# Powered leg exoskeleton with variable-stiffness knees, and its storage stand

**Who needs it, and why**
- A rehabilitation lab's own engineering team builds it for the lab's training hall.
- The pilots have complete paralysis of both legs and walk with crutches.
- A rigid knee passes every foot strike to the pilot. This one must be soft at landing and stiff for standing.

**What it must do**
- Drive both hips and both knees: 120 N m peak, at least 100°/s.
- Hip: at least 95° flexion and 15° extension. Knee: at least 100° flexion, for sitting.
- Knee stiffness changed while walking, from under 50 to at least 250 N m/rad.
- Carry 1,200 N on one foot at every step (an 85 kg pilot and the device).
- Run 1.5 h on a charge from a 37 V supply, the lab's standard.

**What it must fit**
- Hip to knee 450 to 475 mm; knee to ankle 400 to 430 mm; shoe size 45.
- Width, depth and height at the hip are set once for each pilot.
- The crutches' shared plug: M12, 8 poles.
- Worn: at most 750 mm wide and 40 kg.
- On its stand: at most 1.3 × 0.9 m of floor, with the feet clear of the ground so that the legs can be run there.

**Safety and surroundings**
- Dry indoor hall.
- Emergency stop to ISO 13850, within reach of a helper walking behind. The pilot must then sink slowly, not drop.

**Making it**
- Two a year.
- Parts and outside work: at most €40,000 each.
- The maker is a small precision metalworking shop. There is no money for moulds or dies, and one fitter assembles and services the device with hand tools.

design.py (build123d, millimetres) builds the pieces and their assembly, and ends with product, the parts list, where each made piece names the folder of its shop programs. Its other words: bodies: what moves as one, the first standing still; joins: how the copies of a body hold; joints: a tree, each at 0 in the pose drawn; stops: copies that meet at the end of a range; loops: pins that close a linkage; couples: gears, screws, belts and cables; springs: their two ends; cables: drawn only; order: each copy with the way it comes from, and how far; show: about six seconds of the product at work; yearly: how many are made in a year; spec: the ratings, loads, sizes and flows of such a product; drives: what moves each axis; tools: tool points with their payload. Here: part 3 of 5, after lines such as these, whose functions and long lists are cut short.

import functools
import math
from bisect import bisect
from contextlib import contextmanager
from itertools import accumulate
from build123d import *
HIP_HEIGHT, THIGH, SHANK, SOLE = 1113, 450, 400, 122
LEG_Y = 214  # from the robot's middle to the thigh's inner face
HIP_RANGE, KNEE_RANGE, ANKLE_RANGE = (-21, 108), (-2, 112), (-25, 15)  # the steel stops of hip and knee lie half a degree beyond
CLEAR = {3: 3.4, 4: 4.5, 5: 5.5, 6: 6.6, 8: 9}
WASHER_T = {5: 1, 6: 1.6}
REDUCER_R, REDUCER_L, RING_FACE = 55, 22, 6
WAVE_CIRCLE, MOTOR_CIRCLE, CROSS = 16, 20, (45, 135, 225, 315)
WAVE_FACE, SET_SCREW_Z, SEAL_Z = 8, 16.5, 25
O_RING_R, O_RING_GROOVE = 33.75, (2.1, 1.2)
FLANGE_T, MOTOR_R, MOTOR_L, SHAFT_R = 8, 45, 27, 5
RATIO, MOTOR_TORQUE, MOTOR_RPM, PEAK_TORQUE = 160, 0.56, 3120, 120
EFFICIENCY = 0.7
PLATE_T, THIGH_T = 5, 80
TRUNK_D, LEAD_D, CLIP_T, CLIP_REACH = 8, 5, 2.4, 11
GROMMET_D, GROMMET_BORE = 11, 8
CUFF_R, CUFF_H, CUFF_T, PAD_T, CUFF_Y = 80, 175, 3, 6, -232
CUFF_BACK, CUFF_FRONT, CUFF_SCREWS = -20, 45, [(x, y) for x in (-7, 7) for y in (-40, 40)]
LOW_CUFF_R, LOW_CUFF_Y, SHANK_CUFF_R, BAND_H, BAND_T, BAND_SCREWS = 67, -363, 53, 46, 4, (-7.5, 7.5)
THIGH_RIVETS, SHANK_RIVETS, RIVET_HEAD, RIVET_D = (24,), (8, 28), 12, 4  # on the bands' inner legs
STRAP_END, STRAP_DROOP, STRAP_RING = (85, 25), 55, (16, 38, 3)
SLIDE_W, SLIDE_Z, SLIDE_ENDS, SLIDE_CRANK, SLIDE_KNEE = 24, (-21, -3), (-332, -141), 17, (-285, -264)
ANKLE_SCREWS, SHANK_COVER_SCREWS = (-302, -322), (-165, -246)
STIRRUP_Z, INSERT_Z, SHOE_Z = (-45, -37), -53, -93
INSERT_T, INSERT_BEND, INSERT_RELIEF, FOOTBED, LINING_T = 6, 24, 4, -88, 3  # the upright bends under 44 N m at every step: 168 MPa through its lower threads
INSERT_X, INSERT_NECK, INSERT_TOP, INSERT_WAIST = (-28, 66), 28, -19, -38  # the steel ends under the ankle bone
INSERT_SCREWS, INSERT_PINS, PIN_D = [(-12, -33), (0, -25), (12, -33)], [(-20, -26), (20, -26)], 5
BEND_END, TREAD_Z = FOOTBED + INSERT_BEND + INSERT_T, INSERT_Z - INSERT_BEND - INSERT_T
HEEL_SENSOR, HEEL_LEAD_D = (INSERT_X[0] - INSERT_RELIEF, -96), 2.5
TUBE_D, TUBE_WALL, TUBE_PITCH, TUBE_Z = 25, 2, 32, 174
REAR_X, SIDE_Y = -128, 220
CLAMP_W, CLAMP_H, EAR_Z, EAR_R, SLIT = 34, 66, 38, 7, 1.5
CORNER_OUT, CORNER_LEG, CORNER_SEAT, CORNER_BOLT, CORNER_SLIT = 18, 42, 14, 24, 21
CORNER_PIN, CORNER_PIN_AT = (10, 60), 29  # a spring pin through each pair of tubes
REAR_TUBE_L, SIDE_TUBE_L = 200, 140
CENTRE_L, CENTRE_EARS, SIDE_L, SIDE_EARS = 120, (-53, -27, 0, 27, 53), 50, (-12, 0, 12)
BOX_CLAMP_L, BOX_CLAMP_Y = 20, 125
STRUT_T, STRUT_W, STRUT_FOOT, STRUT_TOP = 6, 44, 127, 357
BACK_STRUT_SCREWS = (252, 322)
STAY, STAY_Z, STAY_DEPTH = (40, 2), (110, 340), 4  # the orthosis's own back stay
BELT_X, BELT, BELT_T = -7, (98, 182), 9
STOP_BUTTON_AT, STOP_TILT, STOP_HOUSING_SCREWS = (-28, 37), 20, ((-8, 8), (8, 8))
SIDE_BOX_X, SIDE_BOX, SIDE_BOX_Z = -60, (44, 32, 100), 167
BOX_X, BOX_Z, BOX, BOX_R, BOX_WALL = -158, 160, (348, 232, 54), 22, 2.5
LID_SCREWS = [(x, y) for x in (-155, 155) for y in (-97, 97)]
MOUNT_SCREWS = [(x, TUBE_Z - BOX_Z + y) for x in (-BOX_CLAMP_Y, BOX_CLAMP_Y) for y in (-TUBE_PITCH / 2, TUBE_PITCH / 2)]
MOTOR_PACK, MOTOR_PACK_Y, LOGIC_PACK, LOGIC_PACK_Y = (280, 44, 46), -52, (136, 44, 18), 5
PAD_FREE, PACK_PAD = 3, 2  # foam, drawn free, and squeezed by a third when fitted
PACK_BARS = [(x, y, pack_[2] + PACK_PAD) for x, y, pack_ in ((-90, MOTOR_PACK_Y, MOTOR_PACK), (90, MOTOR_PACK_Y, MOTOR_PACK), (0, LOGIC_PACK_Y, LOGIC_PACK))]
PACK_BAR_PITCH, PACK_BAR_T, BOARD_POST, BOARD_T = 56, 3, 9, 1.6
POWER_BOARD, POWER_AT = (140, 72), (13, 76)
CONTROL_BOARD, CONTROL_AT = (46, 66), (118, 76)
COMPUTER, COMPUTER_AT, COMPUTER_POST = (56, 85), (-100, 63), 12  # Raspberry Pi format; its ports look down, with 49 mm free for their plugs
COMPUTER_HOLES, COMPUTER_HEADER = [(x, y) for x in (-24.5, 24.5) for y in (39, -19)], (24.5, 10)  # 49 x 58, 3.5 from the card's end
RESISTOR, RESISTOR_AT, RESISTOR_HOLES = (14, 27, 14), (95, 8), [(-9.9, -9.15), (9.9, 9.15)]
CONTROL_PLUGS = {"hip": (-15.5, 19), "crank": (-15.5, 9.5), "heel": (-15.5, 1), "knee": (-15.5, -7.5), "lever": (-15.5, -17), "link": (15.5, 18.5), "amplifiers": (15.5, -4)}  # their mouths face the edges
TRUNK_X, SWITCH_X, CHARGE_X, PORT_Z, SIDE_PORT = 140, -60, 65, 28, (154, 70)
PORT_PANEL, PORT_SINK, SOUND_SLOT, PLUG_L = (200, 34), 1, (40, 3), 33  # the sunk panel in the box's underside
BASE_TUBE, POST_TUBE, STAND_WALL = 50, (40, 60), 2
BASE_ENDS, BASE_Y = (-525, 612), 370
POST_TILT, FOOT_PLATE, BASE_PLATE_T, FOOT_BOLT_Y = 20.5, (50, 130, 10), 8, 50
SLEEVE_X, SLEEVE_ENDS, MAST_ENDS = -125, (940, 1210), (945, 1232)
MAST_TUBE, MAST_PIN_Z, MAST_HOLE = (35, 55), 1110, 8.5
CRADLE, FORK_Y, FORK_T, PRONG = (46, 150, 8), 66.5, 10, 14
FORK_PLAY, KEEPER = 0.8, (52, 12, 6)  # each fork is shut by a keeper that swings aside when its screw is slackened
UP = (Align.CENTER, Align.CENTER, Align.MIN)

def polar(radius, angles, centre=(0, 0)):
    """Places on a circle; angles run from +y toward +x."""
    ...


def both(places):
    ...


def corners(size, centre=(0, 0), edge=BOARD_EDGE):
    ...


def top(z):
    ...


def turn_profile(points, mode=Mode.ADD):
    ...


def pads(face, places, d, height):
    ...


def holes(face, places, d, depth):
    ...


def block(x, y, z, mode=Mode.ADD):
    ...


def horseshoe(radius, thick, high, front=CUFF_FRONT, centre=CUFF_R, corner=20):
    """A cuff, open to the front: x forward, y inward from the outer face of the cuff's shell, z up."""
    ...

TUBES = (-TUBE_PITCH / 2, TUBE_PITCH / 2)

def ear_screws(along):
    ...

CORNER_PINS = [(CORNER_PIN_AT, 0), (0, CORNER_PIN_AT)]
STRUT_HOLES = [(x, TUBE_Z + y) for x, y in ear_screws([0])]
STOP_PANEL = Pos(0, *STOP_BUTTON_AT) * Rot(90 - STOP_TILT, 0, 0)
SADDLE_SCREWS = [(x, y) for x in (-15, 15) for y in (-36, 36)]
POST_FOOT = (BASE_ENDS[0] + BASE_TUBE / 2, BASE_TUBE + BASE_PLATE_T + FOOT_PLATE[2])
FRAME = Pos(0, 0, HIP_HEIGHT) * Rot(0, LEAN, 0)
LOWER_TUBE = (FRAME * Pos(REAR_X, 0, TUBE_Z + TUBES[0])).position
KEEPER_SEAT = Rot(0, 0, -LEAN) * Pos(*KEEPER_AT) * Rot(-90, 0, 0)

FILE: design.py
def clip_eye(d):
    return 0, -CLIP_REACH, (d + CLIP_T) / 2


def p_clip(d):
    """z = 0 lies on the face that it is screwed to; the cable runs along x."""
    with BuildPart() as clip:
        block((-5, 5), (-CLIP_REACH, 5), (0, CLIP_T))
        with Locations(clip_eye(d)):
            Cylinder((d + CLIP_T) / 2 - 0.05, 10, rotation=(0, 90, 0))
            Cylinder(d / 2, 10, rotation=(0, 90, 0), mode=Mode.SUBTRACT)
        holes(top(CLIP_T), [(0, 0)], 4.3, CLIP_T)
    return clip.part


def make_trunk_clip():
    return p_clip(TRUNK_D)


def make_lead_clip():
    return p_clip(LEAD_D)


def make_pack_pad():
    with BuildPart() as pad:
        Box(14, 38, PAD_FREE, align=UP)
    return pad.part


def make_grommet():
    bore, neck, rim = GROMMET_BORE / 2, GROMMET_D / 2, GROMMET_D / 2 + 1.5
    with BuildPart() as grommet:
        turn_profile([(bore, -1.5), (rim, -1.5), (rim, 0), (neck, 0), (neck, PLATE_T), (rim, PLATE_T), (rim, PLATE_T + 1.5), (bore, PLATE_T + 1.5)])
    return grommet.part


def make_round_plug():
    bore = TUBE_D / 2 - TUBE_WALL
    with BuildPart() as plug:
        turn_profile([(0, 0), (bore - 2, 0), (bore - 2, -12), (bore - 0.6, -12), (bore, -11), (bore, 0), (TUBE_D / 2, 0), (TUBE_D / 2 - 1, 2.5), (0, 2.5)])
    return plug.part


def make_square_plug():
    inside = BASE_TUBE - 2 * STAND_WALL
    with BuildPart() as plug:
        with BuildSketch():
            RectangleRounded(BASE_TUBE, BASE_TUBE, 2 * STAND_WALL)
        extrude(amount=3)
        chamfer(plug.edges().group_by(Axis.Z)[-1], 1.5)
        with BuildSketch():
            RectangleRounded(inside, inside, STAND_WALL)
            Rectangle(inside - 5, inside - 5, mode=Mode.SUBTRACT)
        extrude(amount=-14)
    return plug.part


def make_insert():
    with BuildPart() as insert:
        turn_profile([(2, -6), (2.5, -6), (2.5, 0), (2, 0)])
    return insert.part


def ankle_sector(a, b, radius):
    with BuildSketch() as sector:
        Circle(radius)
        Polygon((0, 0), *polar(2 * radius, (a, (a + b) / 2, b)), align=None, mode=Mode.INTERSECT)
    return sector.sketch

def make_right_ankle():
    """The orthotic joint's body, with a 24 mm bar seat and two spring ducts."""
    low, high = STIRRUP_Z
    bar_face = SLIDE_Z[0] - SLIDE_CRANK
    with BuildPart() as ankle:
        with BuildSketch(top(low - 6)):
            Circle(16)
            Polygon((-14, 7), (14, 7), (22, 20), (22, 58), (16, 66), (16, 108), (-16, 108), (-16, 66), (-22, 58), (-22, 20), align=None)
        extrude(amount=high - low + 12)
        with Locations(*[Location((x, 22, (low + high) / 2), (-90, 0, 0)) for x in (-19, 19)]):
            Cylinder(7, 48, align=UP)
        block((-SLIDE_W / 2 - 0.05, SLIDE_W / 2 + 0.05), (SHANK + SLIDE_ENDS[0] - 1, 110), (bar_face, 0), Mode.SUBTRACT)
        holes(top(bar_face), [(0, SHANK + y) for y in ANKLE_SCREWS], 6, 14)
        with BuildSketch(top(low - 0.1)):
            Circle(14.3)
            Rectangle(60, 60, align=(Align.CENTER, Align.MAX))
            add(ankle_sector(-10 - ANKLE_RANGE[1], 10 - ANKLE_RANGE[0], 21.3))
            Circle(4, mode=Mode.SUBTRACT)
        extrude(amount=high - low + 0.2, mode=Mode.SUBTRACT)
    return ankle.part


def make_left_ankle():
    with BuildPart() as ankle:
        add(mirror(make_right_ankle(), Plane.YZ, mode=Mode.PRIVATE))
    return ankle.part


def make_stirrup():
    """Sold undrilled; the orthotist drills it together with the insert."""
    low, high = STIRRUP_Z
    with BuildSketch() as plate:
        Polygon((-INSERT_NECK, INSERT_TOP), (-INSERT_NECK, -30), (-18, -40), (18, -40), (INSERT_NECK, -30), (INSERT_NECK, INSERT_TOP), align=None)
        fillet(plate.vertices(), 4)
    with BuildPart() as stirrup:
        with BuildSketch(top(low)):
            Circle(14)
            add(ankle_sector(-10, 10, 21))
            Polygon((-11, -8), (-20, INSERT_TOP - 1), (20, INSERT_TOP - 1), (11, -8), align=None)
            Circle(4.03, mode=Mode.SUBTRACT)
        extrude(amount=high - low)
        extrude(top(INSERT_Z) * plate.sketch, high - INSERT_Z)
        holes(top(high), INSERT_SCREWS, CLEAR[6], high - INSERT_Z)
        holes(top(high), INSERT_PINS, PIN_D, high - INSERT_Z)
    return stirrup.part


def make_heel_sensor():
    with BuildPart() as sensor:
        Cylinder(7, 0.3, align=UP)
        block((-3, 3), (HEEL_SENSOR[1] - TREAD_Z + INSERT_RELIEF, 0), (0, 0.3))  # its tail
    return sensor.part


def cuff_strap(radius, centre, thick, high, start, bulge):
    """Closes a cuff's front; its ends lie along both legs."""
    with BuildPart() as strap:
        with BuildSketch():
            for r, mode in ((radius + thick, Mode.ADD), (radius, Mode.SUBTRACT)):
                with Locations((CUFF_FRONT + 5, centre)):
                    Ellipse(bulge + r - radius, r, mode=mode)
                    Rectangle(2 * radius, 2 * r, align=(Align.MAX, Align.CENTER), mode=mode)
            split(bisect_by=Plane.YZ.offset(start))
        extrude(amount=high / 2, both=True)
    return strap.part


def make_upper_strap():
    return cuff_strap(CUFF_R, CUFF_R, 2, 50, 22, 48)


def band(radius, screws, size, rivets):
    with BuildPart() as cuff:
        add(horseshoe(radius, BAND_T, BAND_H, centre=radius, corner=12))
        holes(Plane.XZ, screws, CLEAR[size], BAND_T)
        holes(Plane.XZ.offset(BAND_T - 2 * radius), [(x, 0) for x in rivets], RIVET_D, BAND_T)
        with BuildSketch(Plane.XZ.offset(-2 * radius)), Locations((CUFF_FRONT + 4, 0)):  # the ring that the strap turns in
            RectangleRounded(*STRAP_RING[:2], 5)
            RectangleRounded(STRAP_RING[0] - 2 * STRAP_RING[2], STRAP_RING[1] - 2 * STRAP_RING[2], 2, mode=Mode.SUBTRACT)
        extrude(amount=-STRAP_RING[2])
        for angle, z in ((-8, -8), (-8, 8), (8, 0)):  # the small rivets of the rear pad
            with Locations(Pos(CUFF_BACK, radius, z) * Rot(0, 0, angle) * Pos(2 - radius, 0, 0) * Rot(0, -90, 0)):
                Cone(3.6, 2.2, 3, align=UP)
    return cuff.part


def make_cuff_rivet():
    half = RIVET_HEAD / 2
    with BuildPart() as rivet:
        turn_profile([(0, -BAND_T), (RIVET_D / 2, -BAND_T), (RIVET_D / 2, 0), (half, 0), (half, 0.5), (0.7 * half, 1.4), (0.3 * half, 1.9), (0, 2)])
    return rivet.part


def padded_strap(radius, down):
    """Its free end hangs toward +z (1) or -z (-1)."""
    with BuildPart() as strap:
        add(cuff_strap(radius - BAND_T - 6, radius, 6, BAND_H + 16, 18, radius / 2))
        with BuildSketch():  # the rear pad
            with Locations((CUFF_BACK, radius)):
                Circle(radius - BAND_T)
                Circle(radius - BAND_T - 6, mode=Mode.SUBTRACT)
            split(bisect_by=Plane.YZ.offset(CUFF_BACK), keep=Keep.BOTTOM)
            block_ = (18 - CUFF_BACK, 6)
            with Locations((CUFF_BACK, 2 * radius - BAND_T)):
                Rectangle(*block_, align=(Align.MIN, Align.MAX))
        extrude(amount=BAND_H / 2 + 8, both=True)
        with BuildSketch(Plane.XZ.offset(BAND_T + 3 - 2 * radius)), Locations(Location((CUFF_FRONT + 12, 0), down * STRAP_DROOP)):
            RectangleRounded(*STRAP_END, 3, align=(Align.MIN, Align.CENTER))
        extrude(amount=-2.5)
    return strap.part


def make_thigh_band():
    return band(LOW_CUFF_R, [(x, 0) for x in BAND_SCREWS], 5, THIGH_RIVETS)


def make_right_thigh_strap():
    return padded_strap(LOW_CUFF_R, -1)


def make_left_thigh_strap():
    return padded_strap(LOW_CUFF_R, 1)


def make_shank_band():
    return band(SHANK_CUFF_R, [(0, z) for z in BAND_SCREWS], 6, SHANK_RIVETS)


def make_right_shank_strap():
    return padded_strap(SHANK_CUFF_R, -1)


def make_left_shank_strap():
    return padded_strap(SHANK_CUFF_R, 1)


def pack(size):
    with BuildPart() as cells:
        Box(*size, align=UP)
        fillet(cells.edges().filter_by(Axis.X), 3)
    return cells.part


def make_motor_pack():
    return pack(MOTOR_PACK)


def make_logic_pack():
    return pack(LOGIC_PACK)


def make_computer():
    end, (x, y) = COMPUTER[1] / 2, COMPUTER_HEADER
    with BuildPart() as computer:
        with BuildSketch():
            RectangleRounded(*COMPUTER, 3)
        extrude(amount=BOARD_T)
        holes(top(BOARD_T), COMPUTER_HOLES, 2.75, BOARD_T)
        block((-4, 10), (6, 20), (BOARD_T, 4))
        block((x - 2.5, x + 2.5), (y - 25.4, y + 25.4), (BOARD_T, BOARD_T + 8.5))
        for x, half, deep, high in ((-17.75, 8, 21, 13.5), (1, 6.6, 17, 16), (19, 6.6, 17, 16)):  # network and USB
            block((x - half, x + half), (-end - 2, deep - end - 2), (BOARD_T, BOARD_T + high))
        block((-29.5, -18), (3, 18), (BOARD_T, 8))  # video
        block((-6, 6), (end - 13, end + 2.5), (-1.4, 0))  # memory card
    return computer.part


def make_brake_resistor():
    _, long, high = RESISTOR
    with BuildPart() as resistor:
        Box(*RESISTOR, align=UP)
        fillet(resistor.edges().filter_by(Axis.Y).group_by(Axis.Z)[-1], 4)
        for x, y in RESISTOR_HOLES:
            block((0, math.copysign(long / 2, x)), (0, math.copysign(long / 2, y)), (0, BOARD_T))
        holes(top(BOARD_T), RESISTOR_HOLES, 3.2, BOARD_T)
        with Locations((0, 0, high / 2)):  # its two terminals
            Cylinder(1.2, long + 20, rotation=(90, 0, 0))
    return resistor.part


def make_servo_amplifier():
    with BuildPart() as module:
        block((-21.6, 21.6), (-15.9, 15.9), (6, 7.6))
        for y in (-14, 14):
            block((-14, 14), (y - 1.3, y + 1.3), (0, 6))
        for x in (-13, 0, 13):
            block((x - 5, x + 5), (-5, 5), (7.6, 12.7))
    return module.part


def make_stop_button():
    """Body and contacts of a 16 mm emergency stop; z = 0 lies on the panel."""
    with BuildPart() as body_:
        turn_profile([(0, -9.5), (8, -9.5), (8, 0), (14, 0), (14, 3), (10, 9), (6.7, 9), (6.7, 0), (0, 0)])
        block((-5.5, 5.5), (-5.5, 5.5), (-28, -9.5))
        for x, y in corners((8, 8), edge=0):
            block((x - 1.4, x + 1.4), (y - 0.25, y + 0.25), (-34, -28))
    return body_.part


def make_stop_knob():
    with BuildPart() as knob:
        pads(top(13), [(0, 0)], 30, 14)
        fillet(knob.edges().group_by(Axis.Z)[-1], 7)
        fillet(knob.edges().group_by(Axis.Z)[0], 1.5)
        pads(top(4.2), [(0, 0)], 13.3, 10)
    return knob.part


def ring_nut(size, across, high):
    with BuildPart() as nut:
        with BuildSketch():
            RegularPolygon(across / 2, 6, major_radius=False)
            Circle(size / 2, mode=Mode.SUBTRACT)
        extrude(amount=high)
    return nut.part


def make_panel_nut():
    return ring_nut(16, 20, 4)


def make_socket_nut():
    return ring_nut(12, 15, 3)


def make_lock_nut():
    with BuildPart() as nut:
        add(ring_nut(8, 13, 6.8))
        turn_profile([(4, 6.8), (6.1, 6.8), (5.2, 9.2), (4, 9.2)])
    return nut.part


def make_trunk_socket():
    """z = 0 lies on the box; the plug's ring screws onto its barrel."""
    with BuildPart() as socket:
        turn_profile([(0, -10), (5.5, -10), (5.5, -8), (8, -8), (8, 0), (7.5, 3), (7.5, 10.5), (7, 11), (0, 11)])
        add(ring_nut(14, 19, 3))
    return socket.part


def make_trunk_plug():
    with BuildPart() as plug:
        turn_profile([(7.5, 3.5), (9.5, 3.5), (9.5, 14), (8.5, 15), (8.5, PLUG_L - 6), (6, PLUG_L), (0, PLUG_L), (0, 11), (7.5, 11)])
    return plug.part


def make_panel_socket():
    with BuildPart() as socket:
        turn_profile([(0, -12), (4, -12), (4, -8), (6, -8), (6, 0), (7.5, 0), (7.5, 2), (6, 2), (6, 8), (4.6, 8), (4.6, 1), (0, 1)])
    return socket.part


def make_main_switch():
    with BuildPart() as switch:
        block((-9.5, 9.5), (-6.35, 6.35), (-11, 0))
        block((-10.5, 10.5), (-7.5, 7.5), (0, 2))
        for x in (-3.5, 3.5):
            block((x - 0.4, x + 0.4), (-2.4, 2.4), (-17, -11))
        with BuildSketch(Plane.XZ):
            Polygon((-8.3, 2), (8.3, 2), (8.3, 5), (0, 3.2), (-8.3, 2.6), align=None)
        extrude(amount=5, both=True)
    return switch.part


HEADS = {"Cap": {3: (5.5, 3), 4: (7, 4), 5: (8.5, 5), 6: (10, 6), 8: (13, 8)}, "Button": {3: (5.7, 1.65), 4: (7.6, 2.2), 5: (9.5, 2.75), 6: (10.5, 3.3)}, "Tapping": {2.2: (4.2, 1.8), 2.9: (5.5, 2.4)}, "Countersunk": {5: (11.2, 3.1)}, "Set": {3: (3, 0), 4: (4, 0)}}
STANDARDS = {"Cap": "ISO4762 M", "Button": "ISO7380 M", "Countersunk": "ISO10642 M", "Set": "ISO4026 M", "Tapping": "TAPPING "}


def make_screw(kind, size, length):
    (head, high), r = HEADS[kind][size], size / 2
    crown = {"Cap": [(r, 0), (head / 2, 0), (head / 2, 0.9 * high), (head / 2 - 0.1 * high, high), (0, high)],
             "Button": [(r, 0), (head / 2, 0), (head / 2, 0.15 * high), (0.44 * head, 0.45 * high), (0.33 * head, 0.8 * high), (0.22 * head, high), (0, high)],
             "Tapping": [(r, 0), (head / 2, 0), (head / 2, 0.55 * high), (0.33 * head, high), (0, high)],
             "Countersunk": [(r, -high), (head / 2, 0), (0, 0)], "Set": [(r, 0), (0, 0)]}[kind]
    tip = (0.1 * size, 0.8 * size) if kind == "Tapping" else (0.38 * size, 0.12 * size)
    with BuildPart() as screw:
        turn_profile([(0, -length), (tip[0], -length), (r, tip[1] - length), *crown])
        with BuildSketch(top(crown[-1][1])):
            RegularPolygon(size * (0.39 if kind == "Cap" else 0.28), 6, major_radius=False)
        extrude(amount=-0.3 * size - 0.2 * high, mode=Mode.SUBTRACT)
    return screw.part


# ---- Layout: where each copy sits, what it moves with, and how it goes in

places, bodies, joins, order = {}, {"frame": []}, [], []
joints, stops, loops, couples, springs, drives, cables, tools = ([] for _ in range(8))
benches = [order]
X, Y, Z, FLIP = Vector(1, 0, 0), Vector(0, 1, 0), Vector(0, 0, 1), Rot(0, 180, 0)


def point(place, *at):
    return [round(v, 3) for v in (place * Pos(*at)).position]


def heading(place, way):
    return [round(v, 5) for v in (place * Pos(way)).position - place.position]


def copy(name, body_, place):
    places.setdefault(name, []).append(place)
    bodies.setdefault(body_, []).append(label := f"{name}-{len(places[name])}")
    return label


def step(labels, way=None, travel=100, **more):
    benches[-1].append({"put": labels, **({"from": way, "travel": travel} if way else {}), **more})
    return labels


def put(name, body_, place, way=None, travel=100, **more):
    """One copy, which comes from a way given in its own axes."""
    return step([copy(name, body_, place)], way and heading(place, way), travel, **more)[0]


def put_all(name, body_, face, spots, way=Z, travel=30):
    return step([copy(name, body_, face * Pos(*spot)) for spot in spots], heading(face, way), travel)


def screw(kind, size, length, body_, face, spots, z=0.0, way=1):
    """Screws whose heads bear at height z of a face, and look up (1) or down (-1) there. In the legs, metal threads take medium thread locker."""
    name = f"{kind} screw {'M' * (kind != 'Tapping')}{size}x{length}"
    return step([copy(name, body_, face * Pos(x, y, z) * (FLIP if way < 0 else Pos())) for x, y in spots], heading(face, Z * way), length + 8)


@contextmanager
def aside(name, way=None, travel=100, **more):
    benches.append([])
    yield
    built = benches.pop()
    benches[-1].append({"group": name, "steps": built})
    step(["@" + name], way, travel, **more)


def hinge(name, on, moves, place, axis, span=None, **more):
    joints.append({"name": name, "type": "hinge", "on": on, "moves": moves, "at": point(place, 0, 0, 0), "axis": axis, **({"range": list(span)} if span else {}), **more})


def wire(d, *stations, finish="black rubber"):
    """A cable through stations (body, place)."""
    spots = [place.position for _, place in stations]
    runs = [(b - a).normalized() for a, b in zip(spots, spots[1:])]
    ways = [(a + b).normalized() for a, b in zip(runs[:1] + runs, runs + runs[-1:])]
    cables.append({"d": d, "finish": finish, "through": [[body_, point(place, 0, 0, 0), [round(v, 3) for v in way]] for (body_, place), way in zip(stations, ways)]})


def plug(body_, board, spot, high):
    """The last two stations of a lead, in a socket that looks up from a board."""
    return [(body_, board * Pos(*spot, BOARD_T + high + rise)) for rise in (4, 0)]


def side_plug(body_, board, name):
    """The same in a socket at a control board's edge."""
    x, y = CONTROL_PLUGS[name]
    return [(body_, board * Pos(math.copysign(CONTROL_BOARD[0] / 2 + out, x), y, BOARD_T + 2.5)) for out in (2, -1)]


def drive(joint, place, case, output, axis, way, turned):
    """Motor, flange and reducer; the case is fixed to one body and the output, turned by an angle, to the next."""
    rotor_, s = joint + " rotor", SIDES[joint.split()[0]]
    with aside(joint + " drive", heading(place, Z * way)):
        flange = put("Motor flange", case, place)
        joins.append([put("Shaft seal", case, place * Pos(0, 0, SEAL_Z), Z, 20), flange, "press"])
        motor = step([copy("Motor stator", case, place), copy("Motor rotor", rotor_, place), copy("Motor board", case, place)], heading(place, Z), 40)
        screw("Countersunk", 5, 16, case, place, polar(MOTOR_CIRCLE, CROSS), REDUCER_L, -1)
        put("Input hub", rotor_, place, -Z, 30)
        screw("Set", 4, 5, rotor_, place * Pos(0, SHAFT_R + 4.5, SET_SCREW_Z) * Rot(-90, 0, 0), [(0, 0)])
        put("O-ring", case, place * Pos(0, 0, REDUCER_L - O_RING_GROOVE[1] / 2), -Z, 30)
        reducer = step([copy("Wave generator", rotor_, place), copy("Reducer ring", case, place), copy("Reducer output", output, place * Rot(0, 0, -s * turned))], heading(place, -Z), 40)
        screw("Cap", 3, 8, rotor_, place, polar(WAVE_CIRCLE, CROSS), WAVE_FACE - 3, -1)
        put("O-ring", output, place * Pos(0, 0, O_RING_GROOVE[1] / 2), -Z, 20)
    hinge(rotor_, case, rotor_, place, axis)
    couples.append({"follows": rotor_, "drive": joint, "ratio": RATIO, "between": reducer[::2], "unit": True})
    drives.append({"joint": joint, "by": motor[:2], "rated": round(MOTOR_TORQUE * RATIO * EFFICIENCY, 1), "peak": PEAK_TORQUE, "speed": MOTOR_RPM * 6 / RATIO, "brake": False})


def lay_stand():
    lengthwise, across, upright = Rot(0, 90, 0), Rot(-90, 0, 0), Rot(90, 0, 0)
    post_foot, bolts = Pos(POST_FOOT[0], 0, POST_FOOT[1]), [(0, way * FOOT_BOLT_Y) for way in (-1, 1)]
    crossbar = put("Stand crossbar", "frame", Pos(POST_FOOT[0], BASE_TUBE / 2 - BASE_Y, BASE_TUBE / 2) * across)
    plugs = []
    for way in (-1, 1):
        ends = [Pos(x, way * BASE_Y, BASE_TUBE / 2) * lengthwise for x in BASE_ENDS]
        foot = put("Stand foot", "frame", ends[0], Y * way)
        joins.append([foot, crossbar, "weld"])
        plugs += [(foot, ends[0] * FLIP), (foot, ends[1])]
    joins.append([put("Base plate", "frame", Pos(POST_FOOT[0], 0, BASE_TUBE), Z), crossbar, "weld"])
    joins.extend([put("Square plug", "frame", end, Z, 30), foot, "press"] for foot, end in plugs)  # the plugs' ribs are drawn squeezed
    with aside("post", [0, 0, 1]):
        plate = put("Post plate", "frame", post_foot * Pos(0, 0, -FOOT_PLATE[2]))
        post = put("Stand post", "frame", post_foot * Rot(0, POST_TILT, 0), Z)
        sleeve = put("Stand sleeve", "frame", Pos(SLEEVE_X, 0, SLEEVE_ENDS[0]), X)
        joins.extend([post, other, "weld"] for other in (plate, sleeve))
    screw("Cap", 8, 20, "frame", post_foot, bolts)
    with aside("mast", [0, 0, 1], 260):
        mast = put("Stand mast", "frame", Pos(SLEEVE_X, 0, MAST_ENDS[0]))
        cradle = put("Cradle", "frame", Pos(SLEEVE_X, 0, MAST_ENDS[1]), Z)
        joins.append([cradle, mast, "weld"])
        for way in (-1, 1):
            joins.append([put("Fork", "frame", Pos(LOWER_TUBE.X, way * FORK_Y, LOWER_TUBE.Z) * upright, Y), cradle, "weld"])
    pin = Pos(SLEEVE_X, 0, MAST_PIN_Z) * upright
    screw("Cap", 8, 75, "frame", pin, [(0, 0)], POST_TUBE[1] / 2)
    put("Lock nut", "frame", pin * FLIP * Pos(0, 0, POST_TUBE[1] / 2), Z, 30)


def facing(x, z, way):
    """A face across the hip frame that looks forward (1) or back (-1); its y is up."""
    return FRAME * Plane((x, 0, z), x_dir=(0, way, 0), z_dir=(way, 0, 0)).location


SIDES = {"right": 1, "left": -1}
HIPS = {side: FRAME * Rot(0, 0, 90 - 90 * s) * Pos(0, -LEG_Y, 0) * Rot(90, 0, 0) for side, s in SIDES.items()}
BOX_FACE = facing(BOX_X, BOX_Z, -1)
BOARDS = BOX_FACE * Pos(0, 0, BOX_WALL + BOARD_POST)
POWER, SUPERVISOR = BOARDS * Pos(POWER_AT), BOARDS * Pos(CONTROL_AT) * Rot(0, 0, 180)
STOP_HOUSING = FRAME * Pos(REAR_X, -SIDE_Y, TUBE_Z + CLAMP_H / 2)
STOP_BUTTON = STOP_HOUSING * STOP_PANEL
SADDLE = HIPS["right"] * Pos(SIDE_BOX_X, TUBE_Z, SIDE_Y - LEG_Y)
SOCKET = SADDLE * Pos(0, SIDE_BOX_Z - TUBE_Z - SIDE_BOX[2] / 2, SIDE_BOX[1] / 2) * Rot(90, 0, 0)


def lay_hip_frame():
    front = facing(REAR_X, TUBE_Z, 1)
    with aside("hip frame", heading(FRAME, Z), 120):
        centre = put("Centre clamp", "frame", front)
        for side, s in SIDES.items():
            inward = FRAME * Pos(REAR_X, s * (CORNER_SEAT - SIDE_Y), TUBE_Z) * Rot(-90 * s, 0, 0) * Rot(0, 0, 90)
            rear_tubes = put_all("Rear tube", "frame", inward, [(x, 0) for x in TUBES], -Z, 80)
            box_clamp = put("Box clamp", "frame", front * Pos(-s * BOX_CLAMP_Y, 0), -X * s, 120)
            screw("Cap", 5, 30, "frame", front * Pos(-s * BOX_CLAMP_Y, 0), ear_screws([0]), CLAMP_W / 2)
            corner_at = FRAME * Pos(REAR_X, -s * SIDE_Y, TUBE_Z) * Rot(0, 0, 45 * s - 45)
            corner = put("Corner", "frame", corner_at, -Y if s > 0 else -X, 60)
            forward = FRAME * Pos(REAR_X + CORNER_SEAT, -s * SIDE_Y, TUBE_Z) * Rot(0, 90, 0)
            side_tubes = put_all("Side tube", "frame", forward, [(x, 0) for x in TUBES], Z, 60)
            joins.extend([pin, corner, "press"] for pin in put_all("Corner pin", "frame", corner_at * Pos(0, 0, CORNER_PIN[1] / 2), CORNER_PINS, Z, 80))
            screw("Cap", 8, 65, "frame", corner_at, [(CORNER_BOLT, CORNER_BOLT)], CLAMP_H / 2)
            side_clamp = put("Side clamp", "frame", HIPS[side] * Pos(0, TUBE_Z, SIDE_Y - LEG_Y), X * s, 80)
            joins.extend([put("Round plug", "frame", forward * Pos(x, 0, SIDE_TUBE_L), Z, 20), tube, "press"] for x, tube in zip(TUBES, side_tubes))  # ribs drawn squeezed
            strut = HIPS[side] * Pos(0, 0, SIDE_Y - LEG_Y - CLAMP_W / 2) * FLIP
            put("Side strut", "frame", strut, Z, 30)
            screw("Button", 5, 16, "frame", strut, STRUT_HOLES, STRUT_T)
            joins.extend([holder, tube, "clamp"] for tube in rear_tubes for holder in (centre, box_clamp, corner))
            joins.extend([holder, tube, "clamp"] for tube in side_tubes for holder in (corner, side_clamp))
        screw("Cap", 5, 30, "frame", front, ear_screws([x for x in CENTRE_EARS if x]), CLAMP_W / 2)
        strut = facing(REAR_X + CLAMP_W / 2, 0, 1)
        put("Back strut", "frame", strut, Z, 30)
        screw("Button", 5, 16, "frame", strut, STRUT_HOLES, STRUT_T)
        put("Stop housing", "frame", STOP_HOUSING, Z, 30)
        screw("Cap", 4, 12, "frame", STOP_HOUSING, STOP_HOUSING_SCREWS, 5)
        step([copy("Stop button", "frame", STOP_BUTTON), copy("Stop knob", "frame", STOP_BUTTON)], heading(STOP_BUTTON, Z), 50)
        put("Panel nut", "frame", STOP_BUTTON * FLIP * Pos(0, 0, 2), Z, 50)
        with aside("side box", heading(SADDLE, Z), 40):
            halves = [put("Side box", "frame", SADDLE)]
            put("Crutch socket", "frame", SOCKET, Z, 20)
            put("Socket nut", "frame", SOCKET * FLIP * Pos(0, 0, 2.5), path=[heading(SADDLE, Y * 12), heading(SADDLE, Z * -30)])
        halves.append(put("Side box saddle", "frame", SADDLE * FLIP, Z, 30))
        screw("Tapping", 2.9, 16, "frame", SADDLE * FLIP, SADDLE_SCREWS, 4)
        joins.extend([half, tube, "clamp"] for half in halves for tube in ("Side tube-1", "Side tube-2"))
    for fork in places["Fork"]:
        put("Keeper", "frame", fork * KEEPER_SEAT, Z, 20)
        screw("Cap", 5, 16, "frame", fork * KEEPER_SEAT, [(0, 0)], KEEPER[2])


def lay_box():
    floor = BOX_FACE * Pos(0, 0, BOX_WALL)
    bottom = BOX_FACE * Pos(0, -BOX[1] / 2, PORT_Z) * Rot(90, 0, 0)
    with aside("box", heading(BOX_FACE, Z)):
        box = put("Back box", "frame", BOX_FACE)
        joins.extend([insert, box, "press"] for insert in put_all("Insert", "frame", BOX_FACE * Pos(0, 0, BOX[2]), LID_SCREWS))  # knurled, and melted in
        put_all("Trunk socket", "frame", bottom, both([(TRUNK_X, 0)]))
        step([copy("Panel nut", "frame", bottom * FLIP * Pos(x, 0, BOX_WALL)) for x in (-TRUNK_X, TRUNK_X)], path=[heading(BOX_FACE, Y * 8), heading(BOX_FACE, Z * 50)])
        charge = bottom * Pos(CHARGE_X, 0, -PORT_SINK)
        put("Charge socket", "frame", charge, Z, 20)
        put("Socket nut", "frame", charge * FLIP * Pos(0, 0, BOX_WALL), Z, 12)
        joins.append([put("Main switch", "frame", bottom * Pos(SWITCH_X, 0, -PORT_SINK), Z, 30), box, "snap"])
    put_all("Box washer", "frame", floor * Pos(0, 0, 3), MOUNT_SCREWS)
    screw("Cap", 5, 16, "frame", floor, MOUNT_SCREWS, 3 + WASHER_T[5])
    for name, size, y in (("Motor pack", MOTOR_PACK, MOTOR_PACK_Y), ("Logic pack", LOGIC_PACK, LOGIC_PACK_Y)):
        seat_ = floor * Pos(-PACK_PAD / 2, y - PACK_PAD / 2)  # pads on one end and one side press it against the stop and posts opposite
        sides = [Plane((x, size[1] / 2, size[2] / 2), x_dir=Z, z_dir=Y) for x, bar_y, _ in PACK_BARS if bar_y == y]
        with aside(name.lower(), heading(floor, Z), 70):
            cells = put(name, "frame", seat_)
            joins.extend([put("Pack pad", "frame", seat_ * face.location, Z, 10), cells, "glue"] for face in (Plane((size[0] / 2, 0, LOGIC_PACK[2] / 2), x_dir=Z, z_dir=X), *sides))
    for x, y, high in PACK_BARS:
        joins.append([put("Pack pad", "frame", floor * Pos(x, y, high - PAD_FREE), Z, 50), put("Pack bar", "frame", floor * Pos(x, y, high), Z, 50), "glue"])
        screw("Tapping", 2.9, 13, "frame", floor, [(x, y + way * PACK_BAR_PITCH / 2) for way in (-1, 1)], high + PACK_BAR_T)
    for name, place, spots, size in (("Power board", POWER, corners(POWER_BOARD), 2.9), ("Control board", SUPERVISOR, corners(CONTROL_BOARD), 2.9),
                                     ("Computer", floor * Pos(*COMPUTER_AT, COMPUTER_POST), COMPUTER_HOLES, 2.2), ("Brake resistor", BOARDS * Pos(RESISTOR_AT), RESISTOR_HOLES, 2.9)):
        put(name, "frame", place, Z, 60)
        screw("Tapping", size, 9.5, "frame", place, spots, BOARD_T)
    put("Box lid", "frame", BOX_FACE * Pos(0, 0, BOX[2]), Z, 40)
    screw("Button", 4, 10, "frame", BOX_FACE, LID_SCREWS, BOX[2] + 3)
    put_all("Trunk plug", "frame", bottom, both([(TRUNK_X, 0)]), Z, 15)


def lay_orthosis():
    step([copy(name, "frame", FRAME) for name in ("Orthosis", "Orthosis stay", "Orthosis band", "Orthosis straps")], heading(FRAME, Z), 340)
    screw("Button", 5, 12, "frame", facing(BELT_X - BELT[0], 0, 1), [(0, z) for z in BACK_STRUT_SCREWS], STAY_DEPTH + STAY[1])
